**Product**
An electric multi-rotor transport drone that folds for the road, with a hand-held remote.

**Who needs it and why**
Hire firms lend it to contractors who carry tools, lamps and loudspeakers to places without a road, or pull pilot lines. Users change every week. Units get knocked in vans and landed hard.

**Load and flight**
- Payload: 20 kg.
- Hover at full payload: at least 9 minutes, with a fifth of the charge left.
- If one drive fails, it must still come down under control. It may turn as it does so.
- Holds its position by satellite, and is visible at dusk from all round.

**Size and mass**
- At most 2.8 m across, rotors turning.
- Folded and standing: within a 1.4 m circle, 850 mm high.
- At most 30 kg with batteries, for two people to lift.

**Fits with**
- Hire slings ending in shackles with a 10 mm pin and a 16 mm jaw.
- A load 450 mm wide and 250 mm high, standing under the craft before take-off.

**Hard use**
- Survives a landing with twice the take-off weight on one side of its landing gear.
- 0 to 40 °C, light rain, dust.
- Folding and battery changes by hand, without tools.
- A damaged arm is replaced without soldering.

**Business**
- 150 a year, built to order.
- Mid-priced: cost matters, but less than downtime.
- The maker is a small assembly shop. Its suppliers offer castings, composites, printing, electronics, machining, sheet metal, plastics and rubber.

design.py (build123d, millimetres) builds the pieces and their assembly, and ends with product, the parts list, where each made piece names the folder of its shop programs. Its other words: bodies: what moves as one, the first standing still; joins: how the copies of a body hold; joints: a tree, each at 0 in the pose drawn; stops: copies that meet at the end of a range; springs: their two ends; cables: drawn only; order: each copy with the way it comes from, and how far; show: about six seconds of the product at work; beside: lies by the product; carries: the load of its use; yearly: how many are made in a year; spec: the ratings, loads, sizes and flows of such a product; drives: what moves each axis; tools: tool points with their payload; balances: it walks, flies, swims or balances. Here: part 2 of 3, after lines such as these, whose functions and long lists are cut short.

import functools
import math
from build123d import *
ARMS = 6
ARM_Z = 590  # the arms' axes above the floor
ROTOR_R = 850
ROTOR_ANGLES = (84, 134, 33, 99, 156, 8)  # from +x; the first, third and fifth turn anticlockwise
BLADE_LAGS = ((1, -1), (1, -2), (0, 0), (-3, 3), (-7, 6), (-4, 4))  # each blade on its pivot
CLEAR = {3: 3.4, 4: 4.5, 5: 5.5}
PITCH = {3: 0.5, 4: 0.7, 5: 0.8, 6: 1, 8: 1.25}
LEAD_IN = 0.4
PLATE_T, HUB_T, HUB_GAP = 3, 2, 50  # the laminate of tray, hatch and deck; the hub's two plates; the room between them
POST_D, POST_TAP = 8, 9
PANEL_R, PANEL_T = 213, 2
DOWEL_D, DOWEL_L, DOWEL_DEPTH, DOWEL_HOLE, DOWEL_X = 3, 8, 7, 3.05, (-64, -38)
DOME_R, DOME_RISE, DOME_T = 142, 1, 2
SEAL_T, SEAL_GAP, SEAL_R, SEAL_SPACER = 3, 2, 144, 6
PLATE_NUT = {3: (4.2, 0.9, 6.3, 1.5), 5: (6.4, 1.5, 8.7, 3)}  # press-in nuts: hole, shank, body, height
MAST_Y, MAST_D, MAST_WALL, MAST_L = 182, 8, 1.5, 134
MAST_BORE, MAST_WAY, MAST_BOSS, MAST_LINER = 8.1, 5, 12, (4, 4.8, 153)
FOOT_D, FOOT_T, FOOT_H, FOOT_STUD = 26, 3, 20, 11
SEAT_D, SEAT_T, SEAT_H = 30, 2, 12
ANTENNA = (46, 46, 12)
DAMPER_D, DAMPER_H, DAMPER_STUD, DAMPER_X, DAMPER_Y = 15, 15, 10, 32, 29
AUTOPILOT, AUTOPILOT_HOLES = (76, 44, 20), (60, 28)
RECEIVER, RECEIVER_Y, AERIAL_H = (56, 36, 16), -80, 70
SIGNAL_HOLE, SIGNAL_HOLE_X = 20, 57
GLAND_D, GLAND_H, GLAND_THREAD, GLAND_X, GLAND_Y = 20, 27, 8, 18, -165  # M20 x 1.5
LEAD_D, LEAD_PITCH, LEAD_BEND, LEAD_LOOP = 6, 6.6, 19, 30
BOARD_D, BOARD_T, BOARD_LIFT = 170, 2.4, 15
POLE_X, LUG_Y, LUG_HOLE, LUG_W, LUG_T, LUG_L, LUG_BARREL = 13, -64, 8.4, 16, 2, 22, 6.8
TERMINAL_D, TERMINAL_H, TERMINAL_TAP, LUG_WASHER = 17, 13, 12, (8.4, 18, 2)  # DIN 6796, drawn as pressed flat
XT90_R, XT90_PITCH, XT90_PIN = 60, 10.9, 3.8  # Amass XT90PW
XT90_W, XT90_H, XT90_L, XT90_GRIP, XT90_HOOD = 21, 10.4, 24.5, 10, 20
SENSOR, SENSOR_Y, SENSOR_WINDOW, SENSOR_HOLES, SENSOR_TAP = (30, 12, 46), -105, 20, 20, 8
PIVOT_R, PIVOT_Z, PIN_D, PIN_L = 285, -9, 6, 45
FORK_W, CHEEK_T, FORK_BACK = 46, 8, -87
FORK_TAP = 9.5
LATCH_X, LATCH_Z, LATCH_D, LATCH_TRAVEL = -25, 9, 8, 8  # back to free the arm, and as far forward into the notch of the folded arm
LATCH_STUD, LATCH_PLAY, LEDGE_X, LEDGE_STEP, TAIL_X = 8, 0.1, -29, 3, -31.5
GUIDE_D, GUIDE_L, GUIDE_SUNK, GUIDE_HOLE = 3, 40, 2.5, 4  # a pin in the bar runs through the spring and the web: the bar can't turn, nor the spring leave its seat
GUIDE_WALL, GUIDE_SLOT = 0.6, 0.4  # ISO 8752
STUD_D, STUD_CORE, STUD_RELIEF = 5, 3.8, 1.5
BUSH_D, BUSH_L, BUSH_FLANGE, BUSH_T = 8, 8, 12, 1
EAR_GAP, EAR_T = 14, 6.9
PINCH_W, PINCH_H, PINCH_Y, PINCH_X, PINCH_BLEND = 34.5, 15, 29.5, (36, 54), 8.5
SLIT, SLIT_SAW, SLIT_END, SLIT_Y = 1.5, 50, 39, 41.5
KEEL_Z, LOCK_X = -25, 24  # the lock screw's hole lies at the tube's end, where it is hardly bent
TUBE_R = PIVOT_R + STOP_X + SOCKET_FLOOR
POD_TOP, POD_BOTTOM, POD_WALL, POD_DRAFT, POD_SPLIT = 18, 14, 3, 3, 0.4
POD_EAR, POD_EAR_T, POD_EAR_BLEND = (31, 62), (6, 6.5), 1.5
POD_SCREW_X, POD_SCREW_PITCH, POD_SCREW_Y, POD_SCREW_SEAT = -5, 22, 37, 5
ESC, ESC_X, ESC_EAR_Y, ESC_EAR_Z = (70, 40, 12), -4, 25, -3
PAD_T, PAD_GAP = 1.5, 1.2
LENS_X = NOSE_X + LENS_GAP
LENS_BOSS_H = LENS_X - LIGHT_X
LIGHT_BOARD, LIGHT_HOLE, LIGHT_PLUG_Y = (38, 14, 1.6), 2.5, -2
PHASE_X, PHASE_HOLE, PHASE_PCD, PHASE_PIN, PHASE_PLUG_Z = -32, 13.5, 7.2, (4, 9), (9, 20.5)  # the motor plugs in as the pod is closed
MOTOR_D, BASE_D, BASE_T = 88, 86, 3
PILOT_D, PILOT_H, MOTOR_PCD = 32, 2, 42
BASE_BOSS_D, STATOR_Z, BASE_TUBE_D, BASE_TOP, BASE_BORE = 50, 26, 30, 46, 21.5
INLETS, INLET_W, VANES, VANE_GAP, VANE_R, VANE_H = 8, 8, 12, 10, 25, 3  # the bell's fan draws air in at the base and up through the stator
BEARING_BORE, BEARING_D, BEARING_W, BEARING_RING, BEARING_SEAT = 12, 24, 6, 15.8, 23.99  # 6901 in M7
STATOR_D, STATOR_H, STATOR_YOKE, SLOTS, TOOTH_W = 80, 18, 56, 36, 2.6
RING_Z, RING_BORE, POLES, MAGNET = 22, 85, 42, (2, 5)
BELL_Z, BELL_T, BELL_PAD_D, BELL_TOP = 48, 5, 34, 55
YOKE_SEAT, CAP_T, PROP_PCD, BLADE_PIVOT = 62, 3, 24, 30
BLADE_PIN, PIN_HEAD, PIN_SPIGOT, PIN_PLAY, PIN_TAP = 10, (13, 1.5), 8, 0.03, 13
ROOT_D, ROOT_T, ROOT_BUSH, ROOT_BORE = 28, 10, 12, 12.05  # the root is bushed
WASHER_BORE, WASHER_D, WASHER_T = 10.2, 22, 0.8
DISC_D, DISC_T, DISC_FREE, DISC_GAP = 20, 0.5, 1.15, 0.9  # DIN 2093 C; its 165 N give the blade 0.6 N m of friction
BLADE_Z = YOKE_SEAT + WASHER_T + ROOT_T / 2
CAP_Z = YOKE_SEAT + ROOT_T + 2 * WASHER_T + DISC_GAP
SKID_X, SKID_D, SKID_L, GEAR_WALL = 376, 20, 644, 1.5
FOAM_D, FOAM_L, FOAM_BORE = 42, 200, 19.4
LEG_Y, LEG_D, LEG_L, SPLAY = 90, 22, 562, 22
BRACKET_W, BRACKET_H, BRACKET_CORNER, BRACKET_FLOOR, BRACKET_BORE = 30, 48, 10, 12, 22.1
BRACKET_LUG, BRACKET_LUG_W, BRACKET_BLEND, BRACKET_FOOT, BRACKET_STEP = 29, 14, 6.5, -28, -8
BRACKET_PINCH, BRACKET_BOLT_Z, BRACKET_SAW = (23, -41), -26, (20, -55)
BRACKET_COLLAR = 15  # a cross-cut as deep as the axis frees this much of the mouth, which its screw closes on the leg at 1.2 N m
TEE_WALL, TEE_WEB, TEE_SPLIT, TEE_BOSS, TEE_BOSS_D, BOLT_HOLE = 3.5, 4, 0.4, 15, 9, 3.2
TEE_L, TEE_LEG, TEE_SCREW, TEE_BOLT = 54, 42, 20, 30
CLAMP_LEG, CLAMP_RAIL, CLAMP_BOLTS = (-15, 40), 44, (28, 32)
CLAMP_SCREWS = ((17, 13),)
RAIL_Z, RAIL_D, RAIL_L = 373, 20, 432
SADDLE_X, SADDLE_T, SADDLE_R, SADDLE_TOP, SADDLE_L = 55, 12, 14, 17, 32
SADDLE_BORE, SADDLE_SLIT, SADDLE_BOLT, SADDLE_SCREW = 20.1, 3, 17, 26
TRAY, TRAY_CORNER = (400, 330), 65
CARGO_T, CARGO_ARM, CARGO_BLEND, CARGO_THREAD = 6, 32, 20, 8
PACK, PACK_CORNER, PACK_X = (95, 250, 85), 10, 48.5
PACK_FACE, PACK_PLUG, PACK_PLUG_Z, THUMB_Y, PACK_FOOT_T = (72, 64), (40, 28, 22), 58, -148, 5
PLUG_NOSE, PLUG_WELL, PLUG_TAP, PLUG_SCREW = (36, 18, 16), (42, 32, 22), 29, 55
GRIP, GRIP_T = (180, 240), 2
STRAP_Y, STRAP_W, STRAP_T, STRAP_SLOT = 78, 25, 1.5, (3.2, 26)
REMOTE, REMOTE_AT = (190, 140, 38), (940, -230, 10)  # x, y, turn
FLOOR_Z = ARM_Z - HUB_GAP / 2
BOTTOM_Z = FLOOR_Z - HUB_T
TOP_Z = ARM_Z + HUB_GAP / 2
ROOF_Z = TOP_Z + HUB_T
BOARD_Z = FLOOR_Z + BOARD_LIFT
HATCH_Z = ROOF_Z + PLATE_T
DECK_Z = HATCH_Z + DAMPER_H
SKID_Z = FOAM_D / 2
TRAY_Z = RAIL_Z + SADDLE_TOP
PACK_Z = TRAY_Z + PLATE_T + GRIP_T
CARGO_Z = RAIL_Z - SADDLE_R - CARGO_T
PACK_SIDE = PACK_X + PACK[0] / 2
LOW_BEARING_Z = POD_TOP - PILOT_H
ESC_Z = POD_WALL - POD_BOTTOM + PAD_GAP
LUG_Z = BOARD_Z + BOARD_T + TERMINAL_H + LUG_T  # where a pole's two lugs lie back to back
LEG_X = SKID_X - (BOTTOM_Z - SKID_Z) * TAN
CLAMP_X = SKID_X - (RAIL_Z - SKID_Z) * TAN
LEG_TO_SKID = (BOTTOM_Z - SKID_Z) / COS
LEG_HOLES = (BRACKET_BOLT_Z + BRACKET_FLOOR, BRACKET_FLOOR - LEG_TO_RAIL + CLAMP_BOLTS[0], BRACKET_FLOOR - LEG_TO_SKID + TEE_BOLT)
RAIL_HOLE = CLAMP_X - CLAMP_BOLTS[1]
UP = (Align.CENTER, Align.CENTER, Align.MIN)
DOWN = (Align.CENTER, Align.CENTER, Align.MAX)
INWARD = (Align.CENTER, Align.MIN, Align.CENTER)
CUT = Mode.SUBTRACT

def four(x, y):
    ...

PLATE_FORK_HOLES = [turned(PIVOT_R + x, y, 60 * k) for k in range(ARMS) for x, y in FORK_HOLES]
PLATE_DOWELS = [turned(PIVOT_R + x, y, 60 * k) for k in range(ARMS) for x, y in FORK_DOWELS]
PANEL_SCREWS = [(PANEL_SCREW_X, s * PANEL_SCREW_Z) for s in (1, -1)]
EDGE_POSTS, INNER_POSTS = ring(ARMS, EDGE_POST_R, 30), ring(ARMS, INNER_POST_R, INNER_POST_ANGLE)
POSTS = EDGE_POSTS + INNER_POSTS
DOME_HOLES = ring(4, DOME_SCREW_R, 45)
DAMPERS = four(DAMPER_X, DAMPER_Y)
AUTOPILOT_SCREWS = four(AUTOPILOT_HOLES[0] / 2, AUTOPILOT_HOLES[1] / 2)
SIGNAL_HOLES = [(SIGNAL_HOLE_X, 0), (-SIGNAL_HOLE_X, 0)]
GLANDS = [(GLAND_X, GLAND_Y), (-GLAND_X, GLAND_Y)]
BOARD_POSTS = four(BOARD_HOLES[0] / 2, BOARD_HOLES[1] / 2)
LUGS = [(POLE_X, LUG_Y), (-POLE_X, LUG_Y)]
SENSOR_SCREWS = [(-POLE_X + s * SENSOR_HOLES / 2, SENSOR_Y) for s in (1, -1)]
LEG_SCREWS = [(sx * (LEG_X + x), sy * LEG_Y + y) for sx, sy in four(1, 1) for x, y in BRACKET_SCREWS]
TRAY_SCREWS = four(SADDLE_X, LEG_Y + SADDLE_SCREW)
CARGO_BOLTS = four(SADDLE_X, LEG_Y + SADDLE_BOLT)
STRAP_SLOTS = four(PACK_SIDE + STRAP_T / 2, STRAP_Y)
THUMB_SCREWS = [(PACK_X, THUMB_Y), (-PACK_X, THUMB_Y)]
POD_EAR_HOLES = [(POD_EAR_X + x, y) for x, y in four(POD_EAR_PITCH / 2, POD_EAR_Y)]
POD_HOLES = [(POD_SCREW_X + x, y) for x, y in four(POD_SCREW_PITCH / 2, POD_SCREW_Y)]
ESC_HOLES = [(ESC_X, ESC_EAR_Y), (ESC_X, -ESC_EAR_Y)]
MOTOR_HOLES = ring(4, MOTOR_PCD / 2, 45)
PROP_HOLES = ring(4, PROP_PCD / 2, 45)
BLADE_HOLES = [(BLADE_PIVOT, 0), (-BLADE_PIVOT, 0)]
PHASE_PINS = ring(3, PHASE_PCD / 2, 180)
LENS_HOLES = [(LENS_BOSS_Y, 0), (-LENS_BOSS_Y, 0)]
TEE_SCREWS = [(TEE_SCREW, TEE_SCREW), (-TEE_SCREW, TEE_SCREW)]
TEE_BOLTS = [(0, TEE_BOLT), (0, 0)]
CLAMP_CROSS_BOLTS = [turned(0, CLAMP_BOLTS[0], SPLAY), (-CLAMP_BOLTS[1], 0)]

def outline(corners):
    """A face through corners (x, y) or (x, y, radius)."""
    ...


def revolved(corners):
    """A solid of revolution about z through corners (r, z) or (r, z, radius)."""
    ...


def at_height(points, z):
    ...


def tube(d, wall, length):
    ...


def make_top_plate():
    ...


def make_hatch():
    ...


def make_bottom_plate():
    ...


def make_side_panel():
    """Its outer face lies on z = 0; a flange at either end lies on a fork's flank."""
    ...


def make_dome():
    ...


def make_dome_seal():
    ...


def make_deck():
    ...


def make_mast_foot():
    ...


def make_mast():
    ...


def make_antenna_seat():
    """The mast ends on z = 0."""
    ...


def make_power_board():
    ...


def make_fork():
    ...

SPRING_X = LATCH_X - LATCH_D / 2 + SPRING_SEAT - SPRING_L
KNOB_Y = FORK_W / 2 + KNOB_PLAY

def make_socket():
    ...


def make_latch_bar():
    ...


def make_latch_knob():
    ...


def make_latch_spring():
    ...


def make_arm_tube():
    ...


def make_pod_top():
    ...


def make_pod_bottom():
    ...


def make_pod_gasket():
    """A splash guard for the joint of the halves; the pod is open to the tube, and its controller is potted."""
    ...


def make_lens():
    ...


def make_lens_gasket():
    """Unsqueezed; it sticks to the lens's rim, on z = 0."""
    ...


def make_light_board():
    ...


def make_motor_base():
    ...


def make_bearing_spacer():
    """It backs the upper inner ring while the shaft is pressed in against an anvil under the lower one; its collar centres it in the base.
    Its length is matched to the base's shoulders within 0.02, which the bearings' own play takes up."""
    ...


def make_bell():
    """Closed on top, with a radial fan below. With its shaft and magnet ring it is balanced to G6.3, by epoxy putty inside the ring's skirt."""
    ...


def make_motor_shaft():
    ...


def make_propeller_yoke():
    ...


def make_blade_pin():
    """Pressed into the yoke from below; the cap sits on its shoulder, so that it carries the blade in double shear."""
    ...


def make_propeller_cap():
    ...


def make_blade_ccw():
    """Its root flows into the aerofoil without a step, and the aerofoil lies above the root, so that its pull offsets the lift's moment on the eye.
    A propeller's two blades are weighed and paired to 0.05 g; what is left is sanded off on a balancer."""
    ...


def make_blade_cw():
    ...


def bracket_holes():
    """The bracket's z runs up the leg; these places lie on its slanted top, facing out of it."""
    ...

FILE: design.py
def bracket_section(foot):
    with BuildSketch() as section:
        RectangleRounded(BRACKET_W, BRACKET_W, BRACKET_CORNER)
        with Locations((BRACKET_LUG / 2, 0)):
            RectangleRounded(BRACKET_LUG, BRACKET_LUG_W, 2)
        fillet(section.vertices().sort_by_distance((BRACKET_W / 2, 0, 0))[:2], BRACKET_BLEND)
        if foot:
            with Locations((BRACKET_FOOT / 2 + 2, 0)):
                RectangleRounded(4 - BRACKET_FOOT, BRACKET_W, 3)
    return section.sketch


def make_leg_bracket():
    with BuildPart() as bracket:
        for z, foot in ((-BRACKET_H, False), (BRACKET_STEP, True)):
            with BuildSketch(Plane.XY.offset(z)):
                add(bracket_section(foot))
            extrude(amount=BRACKET_H)
        split(bisect_by=Plane(Rot(0, SPLAY, 0)), keep=Keep.BOTTOM)
        with Locations(Location((0, 0, -BRACKET_H), (180, 0, 0))):
            CounterSinkHole(BRACKET_BORE / 2, BRACKET_BORE / 2 + LEAD_IN, BRACKET_H - BRACKET_FLOOR, 90)
        with BuildSketch(Plane.XZ):
            with Locations((BRACKET_SAW[0], BRACKET_SAW[1] - SLIT_SAW / 2)):
                SlotCenterToCenter(SLIT_SAW, SLIT_SAW, rotation=90)
        extrude(amount=SLIT / 2, both=True, mode=CUT)
        with BuildSketch(Plane.XY.offset(BRACKET_COLLAR - BRACKET_H)):
            Rectangle(BRACKET_LUG, BRACKET_W, align=(Align.MIN, Align.CENTER))
        extrude(amount=SLIT, mode=CUT)
        with Locations(bracket_holes()):
            Hole(4 / 2, FORK_TAP)
        with Locations(Plane.XZ):
            with Locations(BRACKET_PINCH):
                Cylinder(CLEAR[4] / 2, BRACKET_LUG_W / 2, align=UP, mode=CUT)
                Cylinder(4 / 2, BRACKET_LUG_W / 2, align=DOWN, mode=CUT)
            with Locations((0, BRACKET_BOLT_Z)):
                Hole(BOLT_HOLE / 2)
    return bracket.part


def make_leg():
    """Its upper end lies on z = 0."""
    with BuildPart() as leg:
        with Locations((0, 0, -LEG_L)):
            add(tube(LEG_D, GEAR_WALL, LEG_L))
        for z, turn in zip(LEG_HOLES, ((90, 0, 0), (90, 0, 0), (0, 90, 0))):
            with Locations(Location((0, 0, z), turn)):
                Hole(BOLT_HOLE / 2)
    return leg.part


def cross_tube(d, length, hole):
    with BuildPart() as piece:
        with Locations((0, 0, -length / 2)):
            add(tube(d, GEAR_WALL, length))
        with Locations([Location((0, 0, s * hole), (90, 0, 0)) for s in (1, -1)]):
            Hole(BOLT_HOLE / 2)
    return piece.part


def make_skid():
    return cross_tube(SKID_D, SKID_L, LEG_Y)


def make_skid_sleeve():
    return tube(FOAM_D, (FOAM_D - FOAM_BORE) / 2, FOAM_L)


def make_rail():
    return cross_tube(RAIL_D, RAIL_L, RAIL_HOLE)


def barrels(runs, wall):
    """Half barrels in the XY plane: runs are (tube, from, to, angle). With no wall they are the tubes' channels."""
    with BuildPart() as solid:
        for d, start, end, angle in runs:
            r, past = d / 2 + wall, 4 if wall else 12
            closed = [(0, start - past), (r, start)] if start else [(0, 1 - r), (r, 1 - r, r - 1)]
            add(Rot(0, 0, angle) * Rot(0, 90, 0) * revolved([*(closed if wall or not start else [(0, start - past), (r, start - past)]), (r, end if wall else end + past), (0, end + past)]))
        split(bisect_by=Plane.XY.offset(TEE_SPLIT))
    return solid.part


TEE_RUNS = ((SKID_D, -TEE_L / 2, TEE_L / 2, 0), (LEG_D, 0, TEE_LEG, 90))
CLAMP_RUNS = ((LEG_D, *CLAMP_LEG, 90 + SPLAY), (RAIL_D, 0, CLAMP_RAIL, 180))


def clamp_half(runs, web, screws, bolts):
    with BuildPart() as half:
        add(barrels(runs, TEE_WALL))
        with BuildSketch(Plane.XY.offset(TEE_SPLIT)):
            add(outline(web))
        extrude(amount=TEE_WEB, taper=2)
        with BuildSketch(Plane.XY.offset(TEE_BOSS - 5)):
            with Locations(bolts):
                Circle(TEE_BOSS_D / 2)
        extrude(amount=5, taper=2)
        add(barrels(runs, 0), mode=CUT)
        with Locations(list(screws)):
            Hole(CLEAR[3] / 2)
        with Locations(bolts):
            Hole(BOLT_HOLE / 2)
    return half.part


def make_tee_half():
    edge = TEE_L / 2 - 1
    web = [(-edge, 2), (edge, 2), (edge, 23, 6), (8, TEE_LEG - 2), (-8, TEE_LEG - 2), (-edge, 23, 6)]
    return clamp_half(TEE_RUNS, web, TEE_SCREWS, TEE_BOLTS)


@functools.cache
def make_leg_clamp_front():
    web = [(12, -8), (27, 16, 6), (-3, 34), (-2, 0)]
    return clamp_half(CLAMP_RUNS, web, CLAMP_SCREWS, CLAMP_CROSS_BOLTS)


def make_leg_clamp_back():
    with BuildPart() as half:
        add(mirror(make_leg_clamp_front(), Plane.XY, mode=Mode.PRIVATE))
    return half.part


def saddle_side():
    return outline([(-SADDLE_R, -SADDLE_R, SADDLE_R - 0.5), (SADDLE_L, -SADDLE_R, 2), (SADDLE_L, SADDLE_TOP, 2), (9, SADDLE_TOP), (4, SADDLE_R, 6), (-SADDLE_R, SADDLE_R, SADDLE_R - 0.5)])


def make_rail_saddle():
    """The rail runs along z; +x points away from the middle of the tray, +y up."""
    with BuildPart() as saddle:
        with BuildSketch():
            add(saddle_side())
            Circle(SADDLE_BORE / 2, mode=CUT)
            Rectangle(SADDLE_L, SADDLE_SLIT, align=(Align.MIN, Align.CENTER), mode=CUT)
        extrude(amount=SADDLE_T / 2, both=True)
        with Locations(Location((SADDLE_BOLT, 0, 0), (-90, 0, 0))):
            Cylinder(5 / 2, SADDLE_TOP, align=UP, mode=CUT)
            Cylinder(CLEAR[5] / 2, SADDLE_R, align=DOWN, mode=CUT)
        with Locations(Location((SADDLE_SCREW, SADDLE_TOP, 0), (-90, 0, 0))):
            Hole(3 / 2, POST_TAP)
    return saddle.part


def make_tray():
    with BuildPart() as tray:
        with BuildSketch():
            RectangleRounded(*TRAY, TRAY_CORNER)
            with Locations(STRAP_SLOTS):
                SlotOverall(STRAP_SLOT[1], STRAP_SLOT[0], rotation=90, mode=CUT)
        extrude(amount=PLATE_T)
        with Locations(at_height(TRAY_SCREWS, PLATE_T)):
            CounterSinkHole(CLEAR[3] / 2, SCREW_HEADS["ISO10642"][3][0] / 2, None, 90)
        with Locations(THUMB_SCREWS):
            Hole(PLATE_NUT[5][0] / 2)
    return tray.part


def make_grip_pad():
    with BuildPart() as pad:
        with BuildSketch():
            RectangleRounded(*GRIP, 8)
        extrude(amount=GRIP_T)
    return pad.part


def make_cargo_plate():
    x, y = CARGO_BOLTS[0]
    with BuildPart() as plate:
        with BuildSketch() as cross:
            for s in (1, -1):
                SlotCenterToCenter(2 * math.hypot(x, y), CARGO_ARM, rotation=math.degrees(math.atan2(y, s * x)))
            fillet(cross.vertices().sort_by_distance((0, 0, 0))[:4], CARGO_BLEND)
            Circle(CARGO_THREAD / 2, mode=CUT)
            with Locations(CARGO_BOLTS):
                Circle(CLEAR[5] / 2, mode=CUT)
        extrude(amount=CARGO_T)
    return plate.part


# ---------------------------------------------------------------- bought parts

SCREW_HEADS = {  # diameter, height, key
    "ISO4762": {3: (5.5, 3, 2.5), 4: (7, 4, 3), 5: (8.5, 5, 4), 8: (13, 8, 6)},
    "ISO7380": {3: (5.7, 1.65, 2), 4: (7.6, 2.2, 2.5), 5: (9.5, 2.75, 3)},
    "ISO10642": {3: (6.72, 1.86, 2)},
    "TAPPING": {2.2: (4.2, 1.8, 1.3)}}
SCREWS = {  # those in metal threads without a lock nut go in with medium thread locker
    "Fork screw": ("ISO7380", 4, 8), "Panel screw": ("ISO7380", 4, 8), "Post screw": ("ISO7380", 3, 8), "Dome screw": ("ISO7380", 3, 8),
    "Bracket screw": ("ISO7380", 4, 8), "Hatch screw": ("ISO7380", 3, 12), "Avionics screw": ("ISO7380", 3, 8), "Lug bolt": ("ISO4762", 8, 16),
    "Pinch screw": ("ISO4762", 4, 14), "Tube lock screw": ("ISO7380", 4, 8), "Sleeve screw": ("ISO4762", 3, 12), "Pod screw": ("ISO4762", 3, 12),
    "Controller screw": ("ISO7380", 3, 8), "Lens screw": ("TAPPING", 2.2, 9.5), "Motor screw": ("ISO4762", 4, 10), "Retainer screw": ("ISO7380", 5, 10),
    "Propeller screw": ("ISO4762", 3, 30), "Blade bolt": ("ISO7380", 5, 10), "Clamp screw": ("ISO4762", 3, 14), "Cross bolt": ("ISO4762", 3, 35),
    "Tray screw": ("ISO10642", 3, 10), "Cargo bolt": ("ISO4762", 5, 30)}
LOCK_NUTS = {3: (5.5, 2.4, 4), 4: (7, 3.2, 5), 5: (8, 4.7, 6.2)}  # across flats, thread, height


def make_screw(name):
    standard, d, length = SCREWS[name]
    head, height, key = SCREW_HEADS[standard][d]
    r, top = head / 2, 0 if standard == "ISO10642" else height
    crown = {"ISO4762": [(d / 2, 0), (r, 0), (r, 0.9 * height), (0.9 * r, height)], "ISO10642": [(d / 2, -height), (r, 0)]}.get(
        standard, [(d / 2, 0), (r, 0), (r, 0.15 * height), (0.85 * r, 0.55 * height), (0.45 * r, height)])
    with BuildPart() as screw:
        add(revolved([(0, -length), (0.38 * d, -length), (d / 2, 0.12 * d - length), *crown, (0, top)]))
        with BuildSketch(Plane.XY.offset(top)):
            RegularPolygon(key / 2, 6, major_radius=False)
        extrude(amount=-0.55 * height, mode=CUT)
    return screw.part


def make_nut(d, flats, height, collar=0):
    with BuildPart() as nut:
        with BuildSketch():
            RegularPolygon(flats / 2, 6, major_radius=False)
        extrude(amount=height)
        Cylinder(0.46 * flats, max(collar, height), align=UP)
        Hole(d / 2)
    return nut.part


def make_plate_nut(d):
    hole, shank, body, height = PLATE_NUT[d]  # the shank's knurl bites into the plate
    return revolved([(d / 2, -shank), (hole / 2, -shank), (hole / 2, 0), (body / 2, 0), (body / 2, height), (d / 2, height)])


def make_post():
    with BuildPart() as post:
        Cylinder(POST_D / 2, HUB_GAP, align=UP)
        chamfer(post.edges().filter_by(GeomType.CIRCLE), LEAD_IN)
        with Locations(Pos(0, 0, HUB_GAP), Rot(180, 0, 0)):
            Hole(3 / 2, POST_TAP)
    return post.part


def make_dowel():
    with BuildPart() as dowel:
        Cylinder(DOWEL_D / 2, DOWEL_L, align=UP)
        chamfer(dowel.edges().filter_by(GeomType.CIRCLE), 0.3)
    return dowel.part


def make_washer(bore, d, thick):
    return tube(d, (d - bore) / 2, thick)


def make_bush():
    bore, end = PIN_D / 2 + 0.015, BUSH_T - BUSH_L
    return revolved([(bore, end), (BUSH_D / 2 - 0.3, end), (BUSH_D / 2, end + 0.5), (BUSH_D / 2, 0), (BUSH_FLANGE / 2, 0), (BUSH_FLANGE / 2, BUSH_T), (bore, BUSH_T)])


def make_grommet():
    r, bore, under = SIGNAL_HOLE / 2, SIGNAL_HOLE / 2 - 1.2, -PLATE_T
    with BuildPart() as grommet:
        add(revolved([(bore, under - 3), (r - 0.5, under - 3), (r + 0.4, under - 0.4), (r + 0.4, under), (r, under), (r, 0), (r + 2, 0), (r + 2, 1.5, 0.5), (bore, 1.5, 1)]))
        with PolarLocations(r, 8):
            Box(4, 1.5, PLATE_T + 3, align=DOWN, mode=CUT)
    return grommet.part


def make_gland():
    """It bears on the plate at z = 0, with its thread toward -z; its insert grips two leads."""
    r = GLAND_D / 2
    with BuildPart() as gland:
        add(revolved([(0, -GLAND_THREAD), (r - 0.7, -GLAND_THREAD), (r, 0.7 - GLAND_THREAD), (r, 0), (12, 0), (12, GLAND_H, 4), (0, GLAND_H)]))
        for z, height in ((1, 5.5), (7.5, 10)):
            with BuildSketch(Plane.XY.offset(z)):
                RegularPolygon(12.5, 6, major_radius=False)
            extrude(amount=height)
        with GridLocations(0, LEAD_PITCH, 1, 2):
            Hole(LEAD_D / 2 + 0.05)
    return gland.part


def make_disc_spring():
    """Unloaded; the cap presses it down."""
    inner, outer = WASHER_BORE / 2, DISC_D / 2
    return revolved([(outer, 0), (outer, DISC_T), (inner, DISC_FREE), (inner, DISC_FREE - DISC_T)])


def make_hinge_pin():
    r, length = PIN_D / 2 - 0.01, PIN_L
    with BuildPart() as bolt:  # ISO 7379, 6 x M5
        add(revolved([(0, -9.5), (2, -9.5), (2.5, -9), (2.5, -2.4), (1.93, -2.4), (1.93, 0), (r, 0), (r, length), (5, length), (5, length + 4), (4.5, length + 4.5), (0, length + 4.5)]))
        with BuildSketch(Plane.XY.offset(length + 4.5)):
            RegularPolygon(1.5, 6, major_radius=False)
        extrude(amount=-2.4, mode=CUT)
    return bolt.part


def make_latch_guide():
    with BuildPart() as pin:
        Cylinder(GUIDE_D / 2, GUIDE_L, align=DOWN)
        chamfer(pin.edges().filter_by(GeomType.CIRCLE), GUIDE_WALL / 2)
        Hole(GUIDE_D / 2 - GUIDE_WALL)
        with Locations((0, -GUIDE_D / 2, 0)):
            Box(GUIDE_SLOT, GUIDE_D, GUIDE_L, align=DOWN, mode=CUT)
    return pin.part


def make_thumb_screw():
    return revolved([(0, -12), (2, -12), (2.5, -11.5), (2.5, 0), (5, 0), (5, 7.5), (10, 7.5, 0.5), (10, 11.5, 0.5), (0, 11.5)])


def make_cargo_eye():
    with BuildPart() as eye:  # DIN 580 M8
        add(revolved([(0, -13), (3.3, -13), (4, -12.3), (4, 0), (10, 0), (10, 2.7), (2.3, 6), (0, 6)]))
        with Locations(Location((0, 0, 18), (90, 0, 0))):
            Torus(14, 4)
    return eye.part


def make_skid_plug():
    """Its ribs are larger than the bore, and give as it goes in."""
    r = SKID_D / 2 - GEAR_WALL
    ribs = [corner for z in (-11, -8, -5) for corner in ((r - 1, z), (r + 0.3, z + 0.7), (r + 0.3, z + 1.2), (r - 1, z + 1.2))]
    return revolved([(r - 2.5, -11), *ribs, (r - 1, 0), (SKID_D / 2, 0), (SKID_D / 2, 3, 1.2), (0, 3), (0, 0), (r - 2.5, 0)])


def make_damper():
    with BuildPart() as damper:
        with Locations((0, 0, DAMPER_H / 2)):
            Cylinder(DAMPER_D / 2, DAMPER_H)
            Cylinder(4 / 2, DAMPER_H + 2 * DAMPER_STUD)
    return damper.part


@functools.cache
def make_stator_core():
    with BuildPart() as core:
        with BuildSketch(Plane.XY.offset(STATOR_Z)):
            Circle(STATOR_YOKE / 2)
            with PolarLocations((STATOR_YOKE + STATOR_D) / 4 - 1, SLOTS):
                Rectangle((STATOR_D - STATOR_YOKE) / 2, TOOTH_W)
            with PolarLocations(STATOR_D / 2 - 0.65, SLOTS):
                Rectangle(1.1, 5.4)
            Circle(BASE_TUBE_D / 2, mode=CUT)
            with PolarLocations(MOTOR_PCD / 2, INLETS, 180 / INLETS):
                Circle(INLET_W / 2, mode=CUT)
        extrude(amount=STATOR_H)
    return core.part


def make_stator_winding():
    inner, outer, low, high = STATOR_YOKE / 2 + 0.3, STATOR_D / 2 - 1.6, STATOR_Z - 3, STATOR_Z + STATOR_H + 3
    with BuildPart() as winding:
        add(revolved([(inner, low, 1), (outer, low, 1), (outer, high, 1), (inner, high, 1)]))
        add(make_stator_core(), mode=CUT)
    return winding.part


def make_magnet_ring():
    with BuildPart() as rotor:
        with Locations((0, 0, RING_Z)):
            add(tube(MOTOR_D, (MOTOR_D - RING_BORE) / 2, BELL_Z - RING_Z))
        with BuildSketch(Plane.XY.offset(STATOR_Z)):
            with PolarLocations(RING_BORE / 2 - MAGNET[0] / 2 + 0.1, POLES):
                Rectangle(MAGNET[0] + 0.2, MAGNET[1])
        extrude(amount=STATOR_H)
    return rotor.part


def case(size, corner, edge=1):
    with BuildPart() as box:
        with BuildSketch():
            RectangleRounded(*size[:2], corner)
        extrude(amount=size[2])
        fillet(box.edges().group_by(Axis.Z)[-1], edge)
    return box.part


def make_speed_controller():
    with BuildPart() as esc:
        add(case(ESC, 3))
        with BuildSketch(Plane.XY.offset(ESC_EAR_Z - ESC_Z)):
            SlotCenterToCenter(2 * ESC_EAR_Y, 8, rotation=90)
            with Locations((0, ESC_EAR_Y), (0, -ESC_EAR_Y)):
                Circle(CLEAR[3] / 2, mode=CUT)
        extrude(amount=2)
        with Locations((PHASE_X - ESC_X, 0, 0)):  # the motor's socket
            Cylinder(PHASE_HOLE / 2 - 0.05, PHASE_PLUG_Z[0] - 0.5 - ESC_Z, align=UP)
            with Locations(at_height(PHASE_PINS, PHASE_PLUG_Z[0] - ESC_Z)):
                Cylinder(PHASE_PIN[0] / 2, PHASE_PIN[1] + 0.5, align=DOWN, mode=CUT)
    return esc.part


def make_motor_plug():
    """The winding's three tails end in it."""
    r, (low, high), pin = PHASE_HOLE / 2 - 0.05, PHASE_PLUG_Z, PHASE_PIN[0] / 2
    with BuildPart() as plug:
        add(revolved([(0, low), (r - LEAD_IN, low), (r, low + LEAD_IN), (r, high - LEAD_IN), (r - LEAD_IN, high), (0, high)]))
        with Locations(at_height(PHASE_PINS, low)):
            add(revolved([(0, -PHASE_PIN[1]), (pin - 1, -PHASE_PIN[1]), (pin, 1.5 - PHASE_PIN[1]), (pin, 0), (0, 0)]))
    return plug.part


def make_thermal_pad():
    with BuildPart() as pad:
        Box(ESC[0] - 4, ESC[1] - 4, PAD_T, align=UP)
    return pad.part


def make_flight_controller():
    with BuildPart() as unit:
        add(case(AUTOPILOT, 4, 2))
        with Locations(AUTOPILOT_SCREWS):
            Cylinder(3 / 2, 6, align=UP, mode=CUT)
        with Locations([(s * AUTOPILOT[0] / 2, y, AUTOPILOT[2] / 2) for s in (1, -1) for y in (-8, 8)]):
            Box(2, 12, 5, mode=CUT)  # keyed sockets
    return unit.part


def make_receiver():
    with BuildPart() as unit:
        add(case(RECEIVER, 3))
        with Locations((-20, 0, 0), (20, 0, 0)):
            add(revolved([(0, 1), (3.5, 1), (2.5, RECEIVER[2] + AERIAL_H, 2), (0, RECEIVER[2] + AERIAL_H)]))
    return unit.part


def make_satellite_antenna():
    with BuildPart() as unit:
        add(case(ANTENNA, 4, 2))
    return unit.part


def make_current_sensor():
    with BuildPart() as unit:
        add(case(SENSOR, 2))
        with Locations(Location((0, 0, LUG_Z - FLOOR_Z), (90, 0, 0))):
            Hole(SENSOR_WINDOW / 2)
        with GridLocations(SENSOR_HOLES, 0, 2, 1):
            Cylinder(3 / 2, SENSOR_TAP, align=UP, mode=CUT)
    return unit.part


def make_ring_lug():
    with BuildPart() as lug:
        with BuildSketch():
            Circle(LUG_W / 2)
            Rectangle(LUG_L - 8, LUG_BARREL + 3, align=(Align.MIN, Align.CENTER))
            Circle(LUG_HOLE / 2, mode=CUT)
        extrude(amount=LUG_T)
        with BuildSketch(Plane.YZ.offset(LUG_L)):
            with Locations((0, LUG_BARREL / 2 + 0.1)):
                Circle(LUG_BARREL / 2)
        extrude(amount=-9)
    return lug.part


def make_power_terminal():
    """It is soldered to the board on z = 0; the lugs are clamped on its top, metal to metal."""
    r, spigot = TERMINAL_D / 2, LUG_HOLE / 2 - 0.1
    with BuildPart() as terminal:
        add(revolved([(0, -BOARD_T - 1), (spigot - LEAD_IN, -BOARD_T - 1), (spigot, LEAD_IN - BOARD_T - 1), (spigot, 0), (r, 0), (r, TERMINAL_H), (0, TERMINAL_H)]))
        with Locations((0, 0, TERMINAL_H)):
            Hole(8 / 2, TERMINAL_TAP)
    return terminal.part


def xt90_key():
    w, h = XT90_W / 2 - 1.2, XT90_H / 2 - 1.2
    return outline([(-w, -h, 1.3), (w - 2.5, -h), (w, 2.5 - h), (w, h - 2.5), (w - 2.5, h), (-w, h, 1.3)])


def make_arm_socket():
    """Its pins stand on x = 0, its body on the board at z = 0."""
    with BuildPart() as socket:
        with Locations((XT90_L, 0, 0)):
            Box(XT90_L + 3.6, XT90_W, XT90_H, align=(Align.MAX, Align.CENTER, Align.MIN))
        with GridLocations(0, XT90_PITCH, 1, 2):
            Cylinder(XT90_PIN / 2 - 0.1, BOARD_T + 1, align=DOWN)
        with BuildSketch(Plane.YZ.offset(XT90_L)):
            with Locations((0, XT90_H / 2)):
                add(xt90_key())
        extrude(amount=-XT90_GRIP, mode=CUT)
    return socket.part


def make_arm_plug():
    with BuildPart() as plug:
        with BuildSketch(Plane.YZ):
            add(xt90_key())
        extrude(amount=0.5 - XT90_GRIP)
        with BuildSketch(Plane.YZ):
            RectangleRounded(XT90_W, XT90_H, 2.5)
        extrude(amount=XT90_HOOD)
    return plug.part


def make_pack():
    with BuildPart() as pack:
        with Locations((0, 0, PACK[2] / 2)):
            Box(*PACK)
        fillet(pack.edges().filter_by(Axis.Y), PACK_CORNER)
        chamfer(pack.faces().filter_by(Axis.Y).edges(), 2)
        with BuildSketch(Plane.XZ.offset(PACK[1] / 2)):
            with Locations((0, PACK[2] / 2)):
                RectangleRounded(*PACK_FACE, 8)
        extrude(amount=-6, mode=CUT)
        with Locations((0, -PACK[1] / 2, PACK_PLUG_Z)):
            Box(*PLUG_WELL, align=INWARD, mode=CUT)
    return pack.part


def make_pack_front():
    """The pack's end panel, with its handle, socket and foot."""
    front = PACK[1] / 2
    with BuildPart() as panel:
        with BuildSketch(Plane.XZ.offset(front)):
            with Locations((0, PACK[2] / 2)):
                RectangleRounded(*PACK_FACE, 8)
        extrude(amount=-6)
        with BuildSketch(Plane.XY.offset(30)):
            with Locations((0, -front - 4)):
                RectangleRounded(60, 18, 5)
                RectangleRounded(48, 8, 2, mode=CUT)
            split(bisect_by=Plane.XZ.offset(front - 1))
        extrude(amount=12)
        with BuildSketch(Plane.XY.offset(-GRIP_T)):
            add(outline([(-11, -front), (-11, THUMB_Y - 9, 6), (11, THUMB_Y - 9, 6), (11, -front)]))
            with Locations((0, THUMB_Y)):
                Circle(CLEAR[5] / 2, mode=CUT)
        extrude(amount=PACK_FOOT_T)
        with Locations((0, -front - 1.5, -GRIP_T)):
            Box(22, 3, 18, align=UP)
        with Locations((0, -front, PACK_PLUG_Z)):
            Box(*PLUG_WELL, align=INWARD)
            Box(*(side + 0.2 for side in PLUG_NOSE), align=INWARD, mode=CUT)
            Cylinder(5 / 2, PLUG_TAP, rotation=(-90, 0, 0), align=UP, mode=CUT)
    return panel.part


def make_pack_plug():
    """Its captive screw draws it into the pack and keeps it there."""
    with BuildPart() as plug:
        Box(*PACK_PLUG, align=(Align.CENTER, Align.MAX, Align.CENTER))
        fillet(plug.edges().filter_by(Axis.Z).group_by(Axis.Y)[0], 3)
        Box(*PLUG_NOSE, align=INWARD)
        chamfer(plug.edges().group_by(Axis.Y)[-1], 1)
        Cylinder(CLEAR[5] / 2, 2 * PACK_PLUG[1], rotation=(90, 0, 0), mode=CUT)
    return plug.part


def make_plug_screw():
    return revolved([(0, -PLUG_SCREW), (2, -PLUG_SCREW), (2.5, 0.5 - PLUG_SCREW), (2.5, 0), (8, 0, 0.5), (8, 6, 0.5), (0, 6)])


def make_strap():
    """A loop round both packs and the tray; the tray's underside lies on z = 0."""
    top = PACK_Z + PACK[2] - TRAY_Z
    with BuildPart() as strap:
        with BuildSketch(Plane.XZ):
            for grow, mode in ((STRAP_T, Mode.ADD), (0, CUT)):
                x = PACK_SIDE + grow
                add(outline([(-x, -grow, 0.3 + grow), (x, -grow, 0.3 + grow), (x, top + grow, PACK_CORNER + grow), (-x, top + grow, PACK_CORNER + grow)]), mode=mode)
        extrude(amount=STRAP_W / 2, both=True)
    return strap.part


REMOTE_SCREEN, REMOTE_SCREEN_Y, REMOTE_KEYS = (144, 80), -25, [(x, 32) for x in (-20, 0, 20)]


def make_remote():
    """It lies on its back, with its aerials toward +y."""
    w, h, t = REMOTE[0] / 2, REMOTE[1] / 2, REMOTE[2]
    with BuildPart() as remote:
        extrude(outline([(-w + 22, -h), (w - 22, -h), (w, 12 - h), (w - 2, h - 12), (w - 20, h), (20 - w, h), (2 - w, h - 12), (-w, 12 - h)]), t, dir=(0, 0, 1))
        with BuildSketch(Plane.XZ):
            add(outline([(-w, 0), (w, 0), (w, t - 12), (w - 21, t), (21 - w, t), (-w, t - 12)]))
        extrude(amount=h, both=True, mode=Mode.INTERSECT)
        with Locations((0, REMOTE_SCREEN_Y, t)):
            Box(*REMOTE_SCREEN, 2, align=DOWN, mode=CUT)
        with Locations(at_height(REMOTE_KEYS, t)):
            Hole(5, 2)
        for s in (1, -1):
            with Locations((s * 52, 43, t)):
                add(revolved([(0, -1), (18.5, -1), (18.5, 2, 1), (14, 2), (13, 5, 1), (9, 5), (8, 8, 1), (3, 8), (3, 16), (5.5, 16), (5.5, 26, 1.5), (0, 26)]))
            with Locations(Location((s * 52, h - 1, t / 2), (-90, 0, 0))):
                add(revolved([(0, 0), (6.5, 0), (6.5, 14), (4.5, 15), (4.5, 24), (6, 25), (5.5, 45), (4.5, 130, 4), (0, 130)]))
            with Locations(Location((s * 82, h - 8, t / 2), (-90, 0, 0))):
                Cylinder(1.5, 9, align=UP)
            with Locations(Location((s * 80, 41, t - 4), (0, s * 30, 0))):
                Cylinder(3.5, 4)
    return remote.part


def make_remote_screen():
    with BuildPart() as screen:
        Box(*REMOTE_SCREEN, 2, align=DOWN)
    return screen.part


def make_remote_key():
    return revolved([(0, -2), (5, -2), (5, 1.5, 1), (0, 1.5)])


# ---------------------------------------------------------------- places

FLIP = Rot(180, 0, 0)

ALONG_X, ALONG_Y, AGAINST_Y = Rot(0, 90, 0), Rot(-90, 0, 0), Rot(90, 0, 0)
SPOKES = [Pos(0, 0, ARM_Z) * Rot(0, 0, 60 * k) for k in range(ARMS)]
HINGES = [spoke * Pos(PIVOT_R, 0, 0) for spoke in SPOKES]
PODS = [spoke * Pos(ROTOR_R, 0, 0) for spoke in SPOKES]
ROTORS = [Pos(pod.position) * Rot(0, 0, angle) for pod, angle in zip(PODS, ROTOR_ANGLES)]
ROOTS = [rotor * Rot(0, 0, 180 * i) * Pos(BLADE_PIVOT, 0, BLADE_Z) * Rot(0, 0, lag) for rotor, lags in zip(ROTORS, BLADE_LAGS) for i, lag in enumerate(lags)]
LENSES = [pod * Location(Plane.YZ.offset(LENS_X)) for pod in PODS]
SOCKETS = [Pos(0, 0, BOARD_Z + BOARD_T) * Rot(0, 0, 60 * k) * Pos(XT90_R, 0, 0) for k in range(ARMS)]
TERMINALS = [Pos(x, y, LUG_Z) * Rot(0, 0, -90) for x, y in LUGS]
LEGS = [Pos(sx * LEG_X, sy * LEG_Y, BOTTOM_Z) * Rot(0, 0, 90 - 90 * sx) * Rot(0, -SPLAY, 0) for sx, sy in four(1, 1)]
TEES = [leg * Location(Plane.YZ) * Pos(0, -LEG_TO_SKID, 0) for leg in LEGS]
CLAMPS = [Pos(sx * CLAMP_X, sy * LEG_Y, RAIL_Z) * Rot(0, 0, 90 - 90 * sx) * AGAINST_Y for sx, sy in four(1, 1)]
SADDLES = [Pos(x, y, RAIL_Z) * Rot(0, 0, math.copysign(90, y)) * AGAINST_Y for x, y in four(SADDLE_X, LEG_Y)]
SKID_ENDS = [Pos(x, y, SKID_Z) * (ALONG_Y if y > 0 else AGAINST_Y) for x, y in four(SKID_X, SKID_L / 2)]
PACKS = [Pos(x, 0, PACK_Z) for x, _ in THUMB_SCREWS]
REMOTE_PLACE = Pos(*REMOTE_AT[:2], 0) * Rot(0, 0, REMOTE_AT[2])


def on(frames, *places):
    """Each place in each frame."""
    return [frame * place for frame in frames for place in places]


def down(points, z):
    """Places for screws that go down from height z."""
    return [Pos(x, y, z) for x, y in points]


def up(points, z):
    return [Pos(x, y, z) * FLIP for x, y in points]


def copies(piece, places):
    return [place * piece for place in places]


if __name__ == "__main__":
    screw = functools.cache(make_screw)
    lock_nut = {d: make_nut(d, *sizes) for d, sizes in LOCK_NUTS.items()}
    web = TEE_SPLIT + TEE_WEB
    assembly = Compound(children=[
        Pos(0, 0, BOTTOM_Z) * make_bottom_plate(),  # Bottom plate-1
        Pos(0, 0, TOP_Z) * make_top_plate(),  # Top plate-1
        *copies(make_side_panel(), on(SPOKES, Rot(0, 0, 30) * Pos(PANEL_R, 0, 0) * Rot(0, -90, 90))),  # Side panel
        *copies(screw("Panel screw"), on(HINGES, *[Pos(x, s * (FORK_W / 2 + PANEL_T), z) * turn for s, turn in ((1, ALONG_Y), (-1, AGAINST_Y)) for x, z in PANEL_SCREWS])),  # Panel screw
        *copies(make_post(), down(POSTS, FLOOR_Z)),  # Post
        *copies(screw("Post screw"), up(POSTS, BOTTOM_Z) + down(EDGE_POSTS, ROOF_Z)),  # Post screw
        Pos(0, 0, ROOF_Z) * make_hatch(),  # Hatch-1
        *copies(screw("Hatch screw"), down(INNER_POSTS, HATCH_Z)),  # Hatch screw
        *copies(screw("Fork screw"), up(PLATE_FORK_HOLES, BOTTOM_Z) + down(PLATE_FORK_HOLES, ROOF_Z)),  # Fork screw
        Pos(0, 0, ROOF_Z + SEAL_GAP) * make_dome(),  # Dome-1
        Pos(0, 0, ROOF_Z) * make_dome_seal(),  # Dome seal-1
        *copies(make_washer(3.2, SEAL_SPACER, SEAL_GAP), down(DOME_HOLES, ROOF_Z)),  # Dome spacer
        *copies(make_plate_nut(3), up(DOME_HOLES, TOP_Z)),  # Dome nut
        *copies(screw("Dome screw"), down(DOME_HOLES, ROOF_Z + SEAL_GAP + DOME_T)),  # Dome screw
        Pos(0, MAST_Y, ROOF_Z) * make_mast_foot(),  # Mast foot-1
        Pos(0, MAST_Y, TOP_Z) * FLIP * make_nut(MAST_BOSS, 18, 6),  # Mast nut-1
        Pos(0, MAST_Y, ROOF_Z + FOOT_T) * make_mast(),  # Mast-1
        Pos(0, MAST_Y, ROOF_Z + FOOT_T + MAST_L) * make_antenna_seat(),  # Antenna seat-1
        Pos(0, MAST_Y, ROOF_Z + FOOT_T + MAST_L + SEAT_T) * FLIP * make_washer(*MAST_LINER),  # Mast liner-1
        Pos(0, MAST_Y, ROOF_Z + FOOT_T + MAST_L + SEAT_T) * make_satellite_antenna(),  # Satellite antenna-1
        *copies(make_damper(), down(DAMPERS, HATCH_Z)),  # Damper
        *copies(lock_nut[4], up(DAMPERS, ROOF_Z) + down(DAMPERS, DECK_Z + PLATE_T)),  # Damper nut
        Pos(0, 0, DECK_Z) * make_deck(),  # Deck-1
        Pos(0, 0, DECK_Z + PLATE_T) * make_flight_controller(),  # Flight controller-1
        Pos(0, RECEIVER_Y, HATCH_Z) * make_receiver(),  # Receiver-1
        *copies(make_grommet(), down(SIGNAL_HOLES, HATCH_Z)),  # Signal grommet
        *copies(make_gland(), up(GLANDS, BOTTOM_Z)),  # Gland
        *copies(make_nut(GLAND_D, 24, 3), down(GLANDS, FLOOR_Z)),  # Gland nut
        *copies(make_nut(3, 5.5, BOARD_LIFT), down(BOARD_POSTS, FLOOR_Z)),  # Board post
        Pos(0, 0, BOARD_Z) * make_power_board(),  # Power board-1
        Pos(-POLE_X, SENSOR_Y, FLOOR_Z) * make_current_sensor(),  # Current sensor-1
        *copies(screw("Avionics screw"), up(AUTOPILOT_SCREWS, DECK_Z) + up(BOARD_POSTS + SENSOR_SCREWS, BOTTOM_Z) + down(BOARD_POSTS, BOARD_Z + BOARD_T)),  # Avionics screw
        *copies(make_power_terminal(), down(LUGS, BOARD_Z + BOARD_T)),  # Power terminal
        *copies(make_ring_lug(), on(TERMINALS, FLIP, Pos())),  # Lug
        *copies(make_washer(*LUG_WASHER), down(LUGS, LUG_Z + LUG_T)),  # Lug washer
        *copies(screw("Lug bolt"), down(LUGS, LUG_Z + LUG_T + LUG_WASHER[2])),  # Lug bolt
        *copies(make_arm_socket(), SOCKETS),  # Board socket
        *copies(make_arm_plug(), on(SOCKETS, Pos(XT90_L, 0, XT90_H / 2))),  # Arm plug
        *copies(make_fork(), HINGES),  # Fork
        *copies(make_dowel(), down(PLATE_DOWELS, BOTTOM_Z)),  # Fork dowel
        *copies(make_hinge_pin(), on(HINGES, Pos(0, PIN_L - FORK_W / 2, PIVOT_Z) * AGAINST_Y)),  # Hinge pin
        *copies(make_washer(5.3, 10, 1), on(HINGES, Pos(0, FORK_W / 2, PIVOT_Z) * ALONG_Y)),  # Hinge washer
        *copies(lock_nut[5], on(HINGES, Pos(0, FORK_W / 2 + 1, PIVOT_Z) * ALONG_Y)),  # Hinge nut
        *copies(make_latch_bar(), on(HINGES, Pos(LATCH_X, 0, LATCH_Z) * ALONG_Y)),  # Latch bar
        *copies(make_latch_knob(), on(HINGES, Pos(LATCH_X, KNOB_Y, LATCH_Z) * ALONG_Y, Pos(LATCH_X, -KNOB_Y, LATCH_Z) * AGAINST_Y)),  # Latch knob
        *copies(make_latch_spring(), on(HINGES, Pos(SPRING_X, 0, LATCH_Z) * ALONG_X)),  # Latch spring
        *copies(make_latch_guide(), on(HINGES, Pos(LATCH_X + LATCH_D / 2 - GUIDE_SUNK, 0, LATCH_Z) * ALONG_X)),  # Latch guide
        *copies(make_socket(), HINGES),  # Socket
        *copies(make_bush(), on(HINGES, Pos(0, EAR_GAP / 2 + EAR_T, PIVOT_Z) * ALONG_Y, Pos(0, -EAR_GAP / 2 - EAR_T, PIVOT_Z) * AGAINST_Y)),  # Hinge bush
        *copies(screw("Pinch screw"), on(HINGES, *up([(x, PINCH_Y) for x in PINCH_X], -PINCH_H / 2))
                + on(LEGS, Pos(BRACKET_PINCH[0], -BRACKET_LUG_W / 2, BRACKET_PINCH[1]) * AGAINST_Y)),  # Pinch screw
        *copies(screw("Tube lock screw"), on(HINGES, *up([(LOCK_X, 0)], KEEL_Z))),  # Tube lock screw
        *copies(make_arm_tube(), on(SPOKES, Pos(TUBE_R, 0, 0) * ALONG_X)),  # Arm tube
        *copies(make_pod_top(), PODS),  # Pod top
        *copies(make_pod_bottom(), on(PODS, FLIP)),  # Pod bottom
        *copies(make_pod_gasket(), on(PODS, Pos(), FLIP)),  # Pod gasket
        *copies(screw("Sleeve screw"), on(PODS, *down(POD_EAR_HOLES, POD_SPLIT + POD_EAR_T[0]))),  # Sleeve screw
        *copies(screw("Pod screw"), on(PODS, *up(POD_HOLES, -POD_SCREW_SEAT))),  # Pod screw
        *copies(make_thermal_pad(), on(PODS, Pos(ESC_X, 0, ESC_Z - PAD_GAP))),  # Thermal pad
        *copies(make_speed_controller(), on(PODS, Pos(ESC_X, 0, ESC_Z))),  # Speed controller
        *copies(screw("Controller screw"), on(PODS, *down(ESC_HOLES, ESC_EAR_Z + 2))),  # Controller screw
        *copies(make_lens(), LENSES),  # Lens
        *copies(make_lens_gasket(), LENSES),  # Lens gasket
        *copies(make_light_board(), on(LENSES, Pos(0, 0, -LENS_BOSS_H - LIGHT_BOARD[2]))),  # Light board
        *copies(screw("Lens screw"), on(LENSES, *up(LENS_HOLES, -LENS_BOSS_H - LIGHT_BOARD[2]))),  # Lens screw
        *copies(make_motor_base(), PODS),  # Motor base
        *copies(make_motor_plug(), on(PODS, Pos(PHASE_X, 0, 0))),  # Motor plug
        *copies(screw("Motor screw"), on(PODS, *up(MOTOR_HOLES, POD_TOP - POD_WALL))),  # Motor screw
        *copies(make_stator_core(), PODS),  # Stator core
        *copies(make_stator_winding(), PODS),  # Stator winding
        *copies(make_washer(BEARING_RING + 0.6, BEARING_D, BEARING_W), on(PODS, Pos(0, 0, LOW_BEARING_Z), Pos(0, 0, BASE_TOP - BEARING_W))),  # Bearing outer ring
        *copies(make_washer(BEARING_BORE, BEARING_RING, BEARING_W), on(ROTORS, Pos(0, 0, LOW_BEARING_Z), Pos(0, 0, BASE_TOP - BEARING_W))),  # Bearing inner ring
        *copies(make_bearing_spacer(), on(ROTORS, Pos(0, 0, LOW_BEARING_Z + BEARING_W))),  # Bearing spacer
        *copies(make_motor_shaft(), ROTORS),  # Motor shaft
        *copies(make_bell(), ROTORS),  # Bell
        *copies(make_magnet_ring(), ROTORS),  # Magnet ring
        *copies(make_washer(BEARING_BORE + 0.1, 15, BELL_Z - BASE_TOP), on(ROTORS, Pos(0, 0, BASE_TOP))),  # Shim
        *copies(make_washer(5.3, 15, 1), on(ROTORS, Pos(0, 0, LOW_BEARING_Z - 1))),  # Retainer washer
        *copies(screw("Retainer screw"), on(ROTORS, Pos(0, 0, LOW_BEARING_Z - 1) * FLIP)),  # Retainer screw
        *copies(make_propeller_yoke(), ROTORS),  # Propeller yoke
        *copies(make_propeller_cap(), on(ROTORS, Pos(0, 0, CAP_Z))),  # Propeller cap
        *copies(screw("Propeller screw"), on(ROTORS, *down(PROP_HOLES, CAP_Z + CAP_T))),  # Propeller screw
        *copies(make_blade_pin(), on(ROTORS, *down(BLADE_HOLES, 0))),  # Blade pin
        *copies(screw("Blade bolt"), on(ROTORS, *down(BLADE_HOLES, CAP_Z + CAP_T))),  # Blade bolt
        *copies(make_washer(WASHER_BORE, WASHER_D, WASHER_T), on(ROTORS, *down(BLADE_HOLES, YOKE_SEAT), *down(BLADE_HOLES, BLADE_Z + ROOT_T / 2))),  # Blade washer
        *copies(make_disc_spring(), on(ROTORS, *down(BLADE_HOLES, CAP_Z - DISC_GAP))),  # Blade spring
        *copies(make_blade_ccw(), [root for i, root in enumerate(ROOTS) if i % 4 < 2]),  # Blade CCW
        *copies(make_blade_cw(), [root for i, root in enumerate(ROOTS) if i % 4 >= 2]),  # Blade CW
        *copies(make_washer(BLADE_PIN + 0.02, ROOT_BUSH, ROOT_T), on(ROOTS, Pos(0, 0, -ROOT_T / 2))),  # Blade bush
        *copies(make_leg_bracket(), LEGS),  # Leg bracket
        *copies(screw("Bracket screw"), down(LEG_SCREWS, FLOOR_Z)),  # Bracket screw
        *copies(make_leg(), on(LEGS, Pos(0, 0, -BRACKET_FLOOR))),  # Leg
        *copies(make_skid(), [Pos(s * SKID_X, 0, SKID_Z) * Rot(0, 90 - s * SPLAY, 0) * ALONG_Y for s in (1, -1)]),  # Skid
        *copies(make_skid_sleeve(), on(SKID_ENDS, Pos(0, 0, 3 - FOAM_L))),  # Skid sleeve
        *copies(make_skid_plug(), SKID_ENDS),  # Skid plug
        *copies(make_tee_half(), on(TEES, Pos(), Rot(0, 180, 0))),  # Tee half
        *copies(make_leg_clamp_front(), CLAMPS),  # Leg clamp front
        *copies(make_leg_clamp_back(), CLAMPS),  # Leg clamp back
        *copies(screw("Clamp screw"), on(TEES, *down(TEE_SCREWS, web)) + on(CLAMPS, *down(CLAMP_SCREWS, web))),  # Clamp screw
        *copies(lock_nut[3], on(TEES, *up(TEE_SCREWS, -web)) + on(CLAMPS, *up(CLAMP_SCREWS, -web))),  # Clamp nut
        *copies(screw("Cross bolt"), on(TEES, *down(TEE_BOLTS, TEE_BOSS)) + on(CLAMPS, *down(CLAMP_CROSS_BOLTS, TEE_BOSS))
                + on(LEGS, Pos(0, -BRACKET_W / 2, BRACKET_BOLT_Z) * AGAINST_Y)),  # Cross bolt
        *copies(lock_nut[3], on(TEES, *up(TEE_BOLTS, -TEE_BOSS)) + on(CLAMPS, *up(CLAMP_CROSS_BOLTS, -TEE_BOSS))
                + on(LEGS, Pos(0, BRACKET_W / 2, BRACKET_BOLT_Z) * ALONG_Y)),  # Cross nut
        *copies(make_rail(), [Pos(0, s * LEG_Y, RAIL_Z) * ALONG_X for s in (1, -1)]),  # Rail
        *copies(make_rail_saddle(), SADDLES),  # Rail saddle
        Pos(0, 0, TRAY_Z) * make_tray(),  # Tray-1
        *copies(screw("Tray screw"), down(TRAY_SCREWS, TRAY_Z + PLATE_T)),  # Tray screw
        *copies(make_plate_nut(5), up(THUMB_SCREWS, TRAY_Z)),  # Tray nut
        Pos(0, 0, TRAY_Z + PLATE_T) * make_grip_pad(),  # Grip pad-1
        Pos(0, 0, CARGO_Z) * make_cargo_plate(),  # Cargo plate-1
        *copies(screw("Cargo bolt"), up(CARGO_BOLTS, CARGO_Z)),  # Cargo bolt
        Pos(0, 0, CARGO_Z) * FLIP * make_cargo_eye(),  # Cargo eye-1
        Pos(0, 0, CARGO_Z + CARGO_T) * make_nut(CARGO_THREAD, 13, 6.8),  # Cargo nut-1
        *copies(make_pack(), PACKS),  # Pack
        *copies(make_pack_front(), PACKS),  # Pack front
        *copies(make_pack_plug(), on(PACKS, Pos(0, -PACK[1] / 2, PACK_PLUG_Z))),  # Pack plug
        *copies(make_plug_screw(), on(PACKS, Pos(0, -PACK[1] / 2 - PACK_PLUG[1], PACK_PLUG_Z) * AGAINST_Y)),  # Plug screw
        *copies(make_thumb_screw(), down(THUMB_SCREWS, TRAY_Z + PLATE_T + PACK_FOOT_T)),  # Thumb screw
        *copies(make_strap(), down([(0, STRAP_Y), (0, -STRAP_Y)], TRAY_Z)),  # Strap
        REMOTE_PLACE * make_remote(),  # Remote-1
        REMOTE_PLACE * Pos(0, REMOTE_SCREEN_Y, REMOTE[2]) * make_remote_screen(),  # Remote screen-1
        *copies(make_remote_key(), on([REMOTE_PLACE], *down(REMOTE_KEYS, REMOTE[2]))),  # Remote key
    ])


def named(piece, *numbers):
    return [f"{piece}-{n}" for n in numbers]


def of(piece, k, each=1, skip=0):
    """The copies of a piece on arm, leg or rotor k."""
    return named(piece, *range(skip + k * each + 1, skip + (k + 1) * each + 1))


def every(piece, count):
    return of(piece, 0, count)


def world(frame, *point):
    return [round(v, 3) for v in (frame * Pos(*point)).position]


def way(frame, *direction):
    return [round(v, 5) for v in (frame * Pos(*direction)).position - frame.position]


def made(name, material, finish, **more):
    return {name: {"folder": name.lower().replace(" ", "_"), "material": material, "finish": finish, **more}}


def bought(name, what, material, finish, grams, **more):
    return {name: {"bought": what, "material": material, "finish": finish, "grams": grams, **more}}


def thread(d, start, end, male=False, pitch=None):
    return {"male": male, "d": d, "pitch": pitch or PITCH[d], "from": list(start), "to": list(end)}


ALLOY, STRONG_ALLOY, LAMINATE, PAINT = "aluminium 6061-T6", "aluminium 7075-T6", "#4a4d57 plastic", "#1c1d21 paint"
GREY, TUBING, BLACK, SLATE, RED = (f"{colour} anodised aluminium" for colour in ("#4a4d57", "#55575f", "#1c1d21", "#30333b", "#a3202a"))
PACK_NAME = "lithium polymer pack 6S 22.2 V 30 Ah 25C with 500 A fuse for 60 V and 6 kA, protection, thermistor and anti-spark socket"
MOTOR_NAME = "frameless outrunner motor 80 x 18, 36 slots, 42 poles, 120 KV, 50 V 3 kW"
REMOTE_NAME = "hand-held remote control 2.4 GHz with 5.5 inch screen"
pieces = {
    **made("Bottom plate", STRONG_ALLOY, GREY), **made("Top plate", ALLOY, GREY),
    **made("Tray", "phenolic laminate", LAMINATE), **made("Deck", "phenolic laminate", LAMINATE), **made("Hatch", "phenolic laminate", LAMINATE),
    **made("Side panel", "aluminium 5052-H32", BLACK), **made("Dome", "ABS", "#0b0b0e gloss paint"),
    **made("Dome seal", "foam", "black foam"), **made("Mast foot", ALLOY, BLACK, threads=[thread(MAST_BOSS, (0, 0, -2), (0, 0, -FOOT_STUD), True, 1)]),
    **made("Mast", STRONG_ALLOY, BLACK), **made("Antenna seat", ALLOY, BLACK), **made("Power board", "FR4", "green plastic"),
    **made("Fork", ALLOY, BLACK), **made("Socket", ALLOY, SLATE),
    **made("Latch bar", "stainless steel 420", "stainless steel", threads=[thread(5, (0, 0, s * (KNOB_Y + STUD_RELIEF)), (0, 0, s * (KNOB_Y + LATCH_STUD)), True) for s in (1, -1)]),
    **made("Latch knob", ALLOY, RED, threads=[thread(5, (0, 0, 0), (0, 0, LATCH_STUD + 0.7))]),
    **made("Latch spring", "stainless steel 304", "stainless steel"), **made("Arm tube", ALLOY, TUBING),
    **made("Pod top", "aluminium A380", PAINT), **made("Pod bottom", "aluminium A380", PAINT), **made("Pod gasket", "rubber EPDM", "black rubber"),
    **made("Lens", "PC", "#dfe3ea plastic"), **made("Lens gasket", "foam", "black foam"), **made("Light board", "FR4", "white plastic"),
    **made("Motor base", ALLOY, BLACK), **made("Bell", ALLOY, SLATE), **made("Motor shaft", "stainless steel 420", "stainless steel"),
    **made("Bearing spacer", ALLOY, "aluminium"), **made("Propeller yoke", STRONG_ALLOY, BLACK), **made("Propeller cap", STRONG_ALLOY, BLACK),
    **made("Blade pin", "stainless steel 303", "stainless steel"),
    **made("Blade CCW", "PA6-GF30", "#666a78 plastic"), **made("Blade CW", "PA6-GF30", "#666a78 plastic"),
    **made("Leg bracket", ALLOY, BLACK), **made("Leg", STRONG_ALLOY, BLACK), **made("Skid", STRONG_ALLOY, BLACK), **made("Rail", ALLOY, BLACK),
    **made("Skid sleeve", "foam", "#45464e foam"), **made("Tee half", "PA6-GF30", "black plastic"),
    **made("Leg clamp front", "PA6-GF30", "black plastic"), **made("Leg clamp back", "PA6-GF30", "black plastic"),
    **made("Rail saddle", ALLOY, BLACK), **made("Grip pad", "rubber EPDM", "black rubber"),
    **made("Cargo plate", ALLOY, BLACK, threads=[thread(CARGO_THREAD, (0, 0, 0), (0, 0, CARGO_T))]),
    **{name: {"bought": f"{standard} {'' if standard == 'TAPPING' else 'M'}{d}x{length}", "finish": "blackened steel" if name == "Panel screw" else "stainless steel"}
       for name, (standard, d, length) in SCREWS.items()},
    **{name: {"bought": what, "finish": "stainless steel"} for name, what in {
        "Mast nut": "ISO4035 M12x1", "Damper nut": "ISO10511 M4", "Dome nut": "CLINCH M3", "Hinge nut": "ISO7040 M5", "Hinge washer": "ISO7089 M5",
        "Clamp nut": "ISO10511 M3", "Cross nut": "ISO10511 M3", "Cargo nut": "ISO4032 M8", "Fork dowel": "ISO2338 3x8",
        "Bearing outer ring": "BEARING 6901", "Bearing inner ring": "BEARING 6901"}.items()},
    **bought("Post", "round aluminium standoff M3 x 50, female-female, outside 8", "aluminium", BLACK, 6.5,
             threads=[thread(3, (0, 0, 0), (0, 0, POST_TAP)), thread(3, (0, 0, HUB_GAP), (0, 0, HUB_GAP - POST_TAP))]),
    **bought("Tray nut", "broaching nut M5 for laminates, knurled", "stainless steel 303", "stainless steel", 1.1, threads=[thread(5, (0, 0, -PLATE_NUT[5][1]), (0, 0, PLATE_NUT[5][3]))]),
    **bought("Dome spacer", "round spacer M3 x 2, bore 3.2, outside 6, nylon", "PA6", "black plastic", 0.05),
    **bought("Mast liner", "insulating sleeve 4 x 0.4, cut to length", "PVC", "black plastic", 1.1),
    **bought("Hinge bush", "flanged composite bush 6 x 8 x 8, flange 12", "mild steel strip with sintered bronze and PTFE lining", "tin-plated steel", 1.8),
    **bought("Shim", "spacer ring 12 x 15 x 2, steel", "steel", "steel", 1),
    **bought("Retainer washer", "large washer ISO7093 M5, 15 x 1", "stainless steel 304", "stainless steel", 1.2),
    **bought("Blade washer", "plastic washer 10.2 x 22 x 0.8, nylon", "PA6", "black plastic", 0.3),
    **bought("Blade spring", "disc spring DIN 2093 C, 20 x 10.2 x 0.5, 254 N, stainless", "stainless spring steel 301", "stainless steel", 0.9, flexible=True),
    **bought("Blade bush", "solid bronze bush ISO 4379, 10 x 12 x 10, greased", "phosphor bronze", "bronze", 3),
